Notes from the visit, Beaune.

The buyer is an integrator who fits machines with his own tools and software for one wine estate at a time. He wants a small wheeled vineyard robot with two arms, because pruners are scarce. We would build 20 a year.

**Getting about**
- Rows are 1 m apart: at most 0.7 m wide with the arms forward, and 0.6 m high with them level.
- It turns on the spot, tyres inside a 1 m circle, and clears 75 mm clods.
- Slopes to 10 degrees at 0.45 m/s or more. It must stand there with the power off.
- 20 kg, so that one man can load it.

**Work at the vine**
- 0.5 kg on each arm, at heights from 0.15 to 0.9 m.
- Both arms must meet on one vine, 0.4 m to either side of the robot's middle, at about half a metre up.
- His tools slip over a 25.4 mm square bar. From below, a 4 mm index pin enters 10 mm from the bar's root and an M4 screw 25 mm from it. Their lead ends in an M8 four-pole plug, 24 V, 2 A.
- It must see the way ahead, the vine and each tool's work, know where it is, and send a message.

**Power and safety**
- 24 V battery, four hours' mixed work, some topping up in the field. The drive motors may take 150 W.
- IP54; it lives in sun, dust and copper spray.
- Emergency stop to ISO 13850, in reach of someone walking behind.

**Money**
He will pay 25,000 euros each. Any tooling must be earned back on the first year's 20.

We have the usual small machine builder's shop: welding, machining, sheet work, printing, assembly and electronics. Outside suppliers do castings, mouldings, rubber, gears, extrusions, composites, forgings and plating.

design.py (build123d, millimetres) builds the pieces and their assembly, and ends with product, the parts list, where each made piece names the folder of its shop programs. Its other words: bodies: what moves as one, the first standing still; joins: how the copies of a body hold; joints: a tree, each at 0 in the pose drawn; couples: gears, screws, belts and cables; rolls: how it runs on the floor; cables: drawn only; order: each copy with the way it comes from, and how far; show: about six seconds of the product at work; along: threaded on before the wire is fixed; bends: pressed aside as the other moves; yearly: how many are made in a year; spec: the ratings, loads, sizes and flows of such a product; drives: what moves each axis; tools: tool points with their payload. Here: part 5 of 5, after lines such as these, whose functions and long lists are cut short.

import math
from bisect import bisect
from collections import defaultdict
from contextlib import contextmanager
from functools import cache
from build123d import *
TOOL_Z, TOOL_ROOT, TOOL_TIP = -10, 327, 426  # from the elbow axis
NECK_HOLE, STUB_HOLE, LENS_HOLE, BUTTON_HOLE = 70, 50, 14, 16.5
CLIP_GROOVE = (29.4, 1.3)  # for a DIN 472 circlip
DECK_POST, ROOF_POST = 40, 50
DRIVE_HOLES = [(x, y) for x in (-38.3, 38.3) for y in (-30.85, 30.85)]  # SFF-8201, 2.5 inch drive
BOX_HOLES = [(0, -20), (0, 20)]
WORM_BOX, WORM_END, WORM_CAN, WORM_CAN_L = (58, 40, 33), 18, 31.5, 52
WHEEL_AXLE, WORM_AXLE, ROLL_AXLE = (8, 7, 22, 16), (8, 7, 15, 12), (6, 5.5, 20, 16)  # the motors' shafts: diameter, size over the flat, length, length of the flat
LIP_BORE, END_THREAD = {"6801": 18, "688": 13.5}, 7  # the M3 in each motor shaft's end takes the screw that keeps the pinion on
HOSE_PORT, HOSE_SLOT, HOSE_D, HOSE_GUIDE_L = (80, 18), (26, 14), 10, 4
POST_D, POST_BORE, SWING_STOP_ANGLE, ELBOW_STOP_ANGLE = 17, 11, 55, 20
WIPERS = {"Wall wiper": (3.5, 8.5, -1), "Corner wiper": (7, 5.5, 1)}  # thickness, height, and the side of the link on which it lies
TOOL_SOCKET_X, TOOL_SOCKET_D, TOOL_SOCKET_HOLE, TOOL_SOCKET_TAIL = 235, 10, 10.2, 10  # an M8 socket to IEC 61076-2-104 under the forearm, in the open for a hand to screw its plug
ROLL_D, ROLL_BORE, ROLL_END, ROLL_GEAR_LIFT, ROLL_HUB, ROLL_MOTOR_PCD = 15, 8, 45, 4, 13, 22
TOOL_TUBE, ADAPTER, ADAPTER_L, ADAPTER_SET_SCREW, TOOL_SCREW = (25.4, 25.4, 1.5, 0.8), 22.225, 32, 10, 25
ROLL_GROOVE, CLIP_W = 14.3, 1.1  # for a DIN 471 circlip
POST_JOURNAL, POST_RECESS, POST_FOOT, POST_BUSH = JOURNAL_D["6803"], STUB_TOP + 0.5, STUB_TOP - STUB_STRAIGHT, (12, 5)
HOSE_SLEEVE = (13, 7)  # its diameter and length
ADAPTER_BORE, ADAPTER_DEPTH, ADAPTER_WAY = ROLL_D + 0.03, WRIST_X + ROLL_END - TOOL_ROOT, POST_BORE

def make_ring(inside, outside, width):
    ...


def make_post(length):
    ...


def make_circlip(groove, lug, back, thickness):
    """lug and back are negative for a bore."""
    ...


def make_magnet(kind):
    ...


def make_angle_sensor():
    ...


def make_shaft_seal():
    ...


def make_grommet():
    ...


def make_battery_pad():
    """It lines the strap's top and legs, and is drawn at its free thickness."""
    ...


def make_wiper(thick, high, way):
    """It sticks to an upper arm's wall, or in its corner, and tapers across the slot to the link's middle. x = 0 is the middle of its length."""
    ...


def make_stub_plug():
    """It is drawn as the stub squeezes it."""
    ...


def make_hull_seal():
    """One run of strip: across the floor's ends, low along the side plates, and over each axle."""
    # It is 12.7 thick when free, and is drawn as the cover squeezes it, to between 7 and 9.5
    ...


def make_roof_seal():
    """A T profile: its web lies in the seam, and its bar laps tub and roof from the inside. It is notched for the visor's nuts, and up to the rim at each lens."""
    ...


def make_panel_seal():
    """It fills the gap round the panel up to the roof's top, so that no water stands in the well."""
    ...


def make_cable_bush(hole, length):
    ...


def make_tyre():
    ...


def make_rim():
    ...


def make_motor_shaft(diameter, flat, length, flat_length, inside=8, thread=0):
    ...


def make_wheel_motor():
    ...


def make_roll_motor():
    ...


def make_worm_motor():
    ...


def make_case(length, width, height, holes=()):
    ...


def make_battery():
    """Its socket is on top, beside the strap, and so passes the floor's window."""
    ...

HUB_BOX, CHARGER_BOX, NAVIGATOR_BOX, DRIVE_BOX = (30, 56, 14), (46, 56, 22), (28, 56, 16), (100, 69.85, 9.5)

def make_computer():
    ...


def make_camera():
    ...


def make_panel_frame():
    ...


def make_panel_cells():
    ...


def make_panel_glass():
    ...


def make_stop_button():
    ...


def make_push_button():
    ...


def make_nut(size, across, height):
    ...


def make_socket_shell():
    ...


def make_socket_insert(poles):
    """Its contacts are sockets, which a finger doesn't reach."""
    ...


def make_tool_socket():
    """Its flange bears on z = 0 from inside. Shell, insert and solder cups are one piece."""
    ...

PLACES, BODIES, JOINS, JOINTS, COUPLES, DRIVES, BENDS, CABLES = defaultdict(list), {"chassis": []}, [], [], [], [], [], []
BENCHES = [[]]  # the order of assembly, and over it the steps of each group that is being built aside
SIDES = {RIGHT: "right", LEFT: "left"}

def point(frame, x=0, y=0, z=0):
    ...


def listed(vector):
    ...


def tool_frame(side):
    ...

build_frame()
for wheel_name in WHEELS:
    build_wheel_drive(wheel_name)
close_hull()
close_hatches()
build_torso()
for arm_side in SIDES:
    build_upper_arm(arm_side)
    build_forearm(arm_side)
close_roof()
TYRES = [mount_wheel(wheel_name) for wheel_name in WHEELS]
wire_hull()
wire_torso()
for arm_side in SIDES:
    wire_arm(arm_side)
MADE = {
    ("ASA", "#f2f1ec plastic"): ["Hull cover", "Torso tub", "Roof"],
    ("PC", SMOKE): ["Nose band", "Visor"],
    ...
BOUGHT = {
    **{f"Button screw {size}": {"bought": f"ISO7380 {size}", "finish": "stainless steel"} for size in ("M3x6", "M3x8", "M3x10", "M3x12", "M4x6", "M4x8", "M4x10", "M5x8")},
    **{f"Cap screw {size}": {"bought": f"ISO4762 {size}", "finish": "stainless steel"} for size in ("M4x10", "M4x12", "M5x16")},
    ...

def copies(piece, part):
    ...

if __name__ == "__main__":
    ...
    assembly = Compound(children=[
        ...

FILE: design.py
        *copies("Joint magnet", make_magnet("Joint")),  # Joint magnet
        *copies("Swing magnet", make_magnet("Swing")),  # Swing magnet
        *copies("Elbow magnet", make_magnet("Elbow")),  # Elbow magnet
        *copies("Roll magnet", make_magnet("Roll")),  # Roll magnet
        *copies("Angle sensor", make_angle_sensor()),  # Angle sensor
        *copies("Roll circlip", make_circlip(ROLL_GROOVE, 3.6, 2.2, 1)),  # Roll circlip
        *copies("Bore circlip", make_circlip(CLIP_GROOVE[0], -4.8, -2.9, 1.2)),  # Bore circlip
        *copies("Shaft seal", make_shaft_seal()),  # Shaft seal
        *copies("Felt ring", make_ring(NECK_HOLE, 84, 6)),  # Felt ring
        *copies("Hull seal", make_hull_seal()),  # Hull seal
        *copies("Roof seal", make_roof_seal()),  # Roof seal
        *copies("Panel seal", make_panel_seal()),  # Panel seal
        *copies("Wall wiper", make_wiper(*WIPERS["Wall wiper"])),  # Wall wiper
        *copies("Corner wiper", make_wiper(*WIPERS["Corner wiper"])),  # Corner wiper
        *copies("Stub plug", make_stub_plug()),  # Stub plug
        *copies("Grommet", make_grommet()),  # Grommet
        *copies("Hose sleeve", make_ring(HOSE_D + 0.2, *HOSE_SLEEVE)),  # Hose sleeve
        *copies("Cable bush", make_cable_bush(POST_BORE, ADAPTER_L - ADAPTER_DEPTH)),  # Cable bush
        *copies("Roll bush", make_cable_bush(ROLL_BORE, 6)),  # Roll bush
        *copies("Post bush", make_cable_bush(*POST_BUSH)),  # Post bush
        *copies("Rubber washer", make_ring(3.2, 9, 1.5)),  # Rubber washer
        *copies("Battery pad", make_battery_pad()),  # Battery pad
        *copies("Deck post", make_post(DECK_POST)),  # Deck post
        *copies("Roof post", make_post(ROOF_POST)),  # Roof post
        *copies("Tyre", make_tyre()),  # Tyre
        *copies("Rim", make_rim()),  # Rim
        *copies("Braked wheel motor", make_wheel_motor()),  # Braked wheel motor
        *copies("Braked wheel motor shaft", make_motor_shaft(*WHEEL_AXLE)),  # Braked wheel motor shaft
        *copies("Worm motor", make_worm_motor()),  # Worm motor
        *copies("Worm motor shaft", make_motor_shaft(*WORM_AXLE, WORM_BOX[2], END_THREAD)),  # Worm motor shaft
        *copies("Roll motor", make_roll_motor()),  # Roll motor
        *copies("Roll motor shaft", make_motor_shaft(*ROLL_AXLE, thread=END_THREAD)),  # Roll motor shaft
        *copies("Battery", make_battery()),  # Battery
        *copies("Solar charger", make_case(*CHARGER_BOX, BOX_HOLES)),  # Solar charger
        *copies("USB hub", make_case(*HUB_BOX, BOX_HOLES)),  # USB hub
        *copies("Navigator", make_case(*NAVIGATOR_BOX, BOX_HOLES)),  # Navigator
        *copies("Hard drive", make_case(*DRIVE_BOX, DRIVE_HOLES)),  # Hard drive
        *copies("Computer", make_computer()),  # Computer
        *copies("Camera", make_camera()),  # Camera
        *copies("Panel frame", make_panel_frame()),  # Panel frame
        *copies("Panel glass", make_panel_glass()),  # Panel glass
        *copies("Panel cells", make_panel_cells()),  # Panel cells
        *copies("Stop button", make_stop_button()),  # Stop button
        *copies("Reset button", make_push_button()),  # Reset button
        *copies("Main switch", make_push_button()),  # Main switch
        *copies("Panel nut", make_nut(16, 18, 2)),  # Panel nut
        *copies("Charge socket shell", make_socket_shell()),  # Charge socket shell
        *copies("Network socket shell", make_socket_shell()),  # Network socket shell
        *copies("Charge socket insert", make_socket_insert(2)),  # Charge socket insert
        *copies("Network socket insert", make_socket_insert(8)),  # Network socket insert
        *copies("Tool socket", make_tool_socket()),  # Tool socket
        *copies("Tool socket nut", make_nut(TOOL_SOCKET_D, 12, 2.5)),  # Tool socket nut
        *copies("Socket nut", make_nut(16, 18, 2)),  # Socket nut
    ])

product = {
    "name": "Wall-Ye V.I.N. vineyard robot",
    "yearly": 20,
    "pieces": {**{piece: {"folder": piece.lower().replace(" ", "_"), "material": material, "finish": finish} for (material, finish), pieces in MADE.items() for piece in pieces}, **BOUGHT},
    "bodies": BODIES,
    "joins": JOINS,
    "joints": JOINTS,
    "couples": COUPLES,
    "bends": BENDS,
    "drives": DRIVES,
    "tools": [{"on": f"Tool tube-{k + 1}", "at": listed(point(tool_frame(side), TOOL_TIP - TOOL_ROOT)), "payload_kg": 0.5} for k, side in enumerate(SIDES)],
    "rolls": {"along": [1, 0, 0], "wheels": TYRES},
    # Rails. Battery 24 V (20 to 29.4), 15 A, through the power board's 15 A fuse. The panel (18 V, 0.56 A) and the right socket (19 V, 3.5 A) feed it through the charger and a 3 A fuse.
    # Two 5 V converters lie behind a 3 A fuse and the main switch. The 3 A one feeds the computer and its two visor cameras, 1.4 A. The 5 A one has a lead to each hub, and so feeds
    #   drive, navigator, four cameras and the drivers' controllers, 2.1 A steadily and 4.3 A at most. Each hub has its own port on the computer. The left socket is Ethernet.
    # Motors 24 V, through two relays in series, to three driver boards: 6 A to drive, or 8 A for waist and arms while the robot stands on its brakes; the controller keeps the sum under 12 A.
    # Each relay's coil lies in series with one contact of the stop button and a transistor that the hull driver switches. A third relay holds itself until the stop is hit, and takes the reset button to close again.
    # Brakes 24 V, 4 x 0.3 A: from the battery, not the motor rail, through a 2 A fuse, that third relay and a transistor of their own. Stop, main switch, controller or a hung controller's watchdog closes them.
    # The control lead between power board and hull driver carries both enables and the brake signal, and reports the stop button and the motor rail.
    # Each driver channel is a DRV8871, whose current limit sets the drive's peak torque. One cable carries a motor and its encoder, and on a seventh core the joint's absolute angle.
    # Hull driver: rear right 2 A, rear left 2 A, waist 1.1 A, front left 2 A, front right 2 A. Each arm's driver: lift 1.3 A, swing 1.3 A, elbow 1.1 A, roll 0.7 A, and 2 A to the tool socket under the forearm.
    # The cables are tied to the frame and have a loop over the board hatch; the arms' cables are threaded with their crimped contacts, which are then pushed into the plugs. Plugs, ties and loops are not drawn
    "cables": CABLES,
    "order": BENCHES[0],
    "show": [{"move": {"roll": 300, "waist": 26, "right lift": -28, "left lift": -28}, "seconds": 1.4},
             {"move": {"waist": 52, "left lift": -52, "left swing": 48, "left elbow": 64, "right lift": -47, "right swing": 22, "right elbow": 60}, "seconds": 1.6},
             {"move": {"left roll": -92, "right roll": -80, "left elbow": 30, "left swing": 26, "right elbow": 80}, "seconds": 1.5},
             {"move": {"roll": 0, "waist": 0, **{f"{name} {joint}": 0 for name in SIDES.values() for joint in ("lift", "swing", "elbow", "roll")}}, "seconds": 2.6}],
    "spec": {"grams": 20000, "volts": 24, "watts": 150, "ip": 54, "run_hours": 4},  # wipers close the links' slots, and what passes them drains from the stubs
}
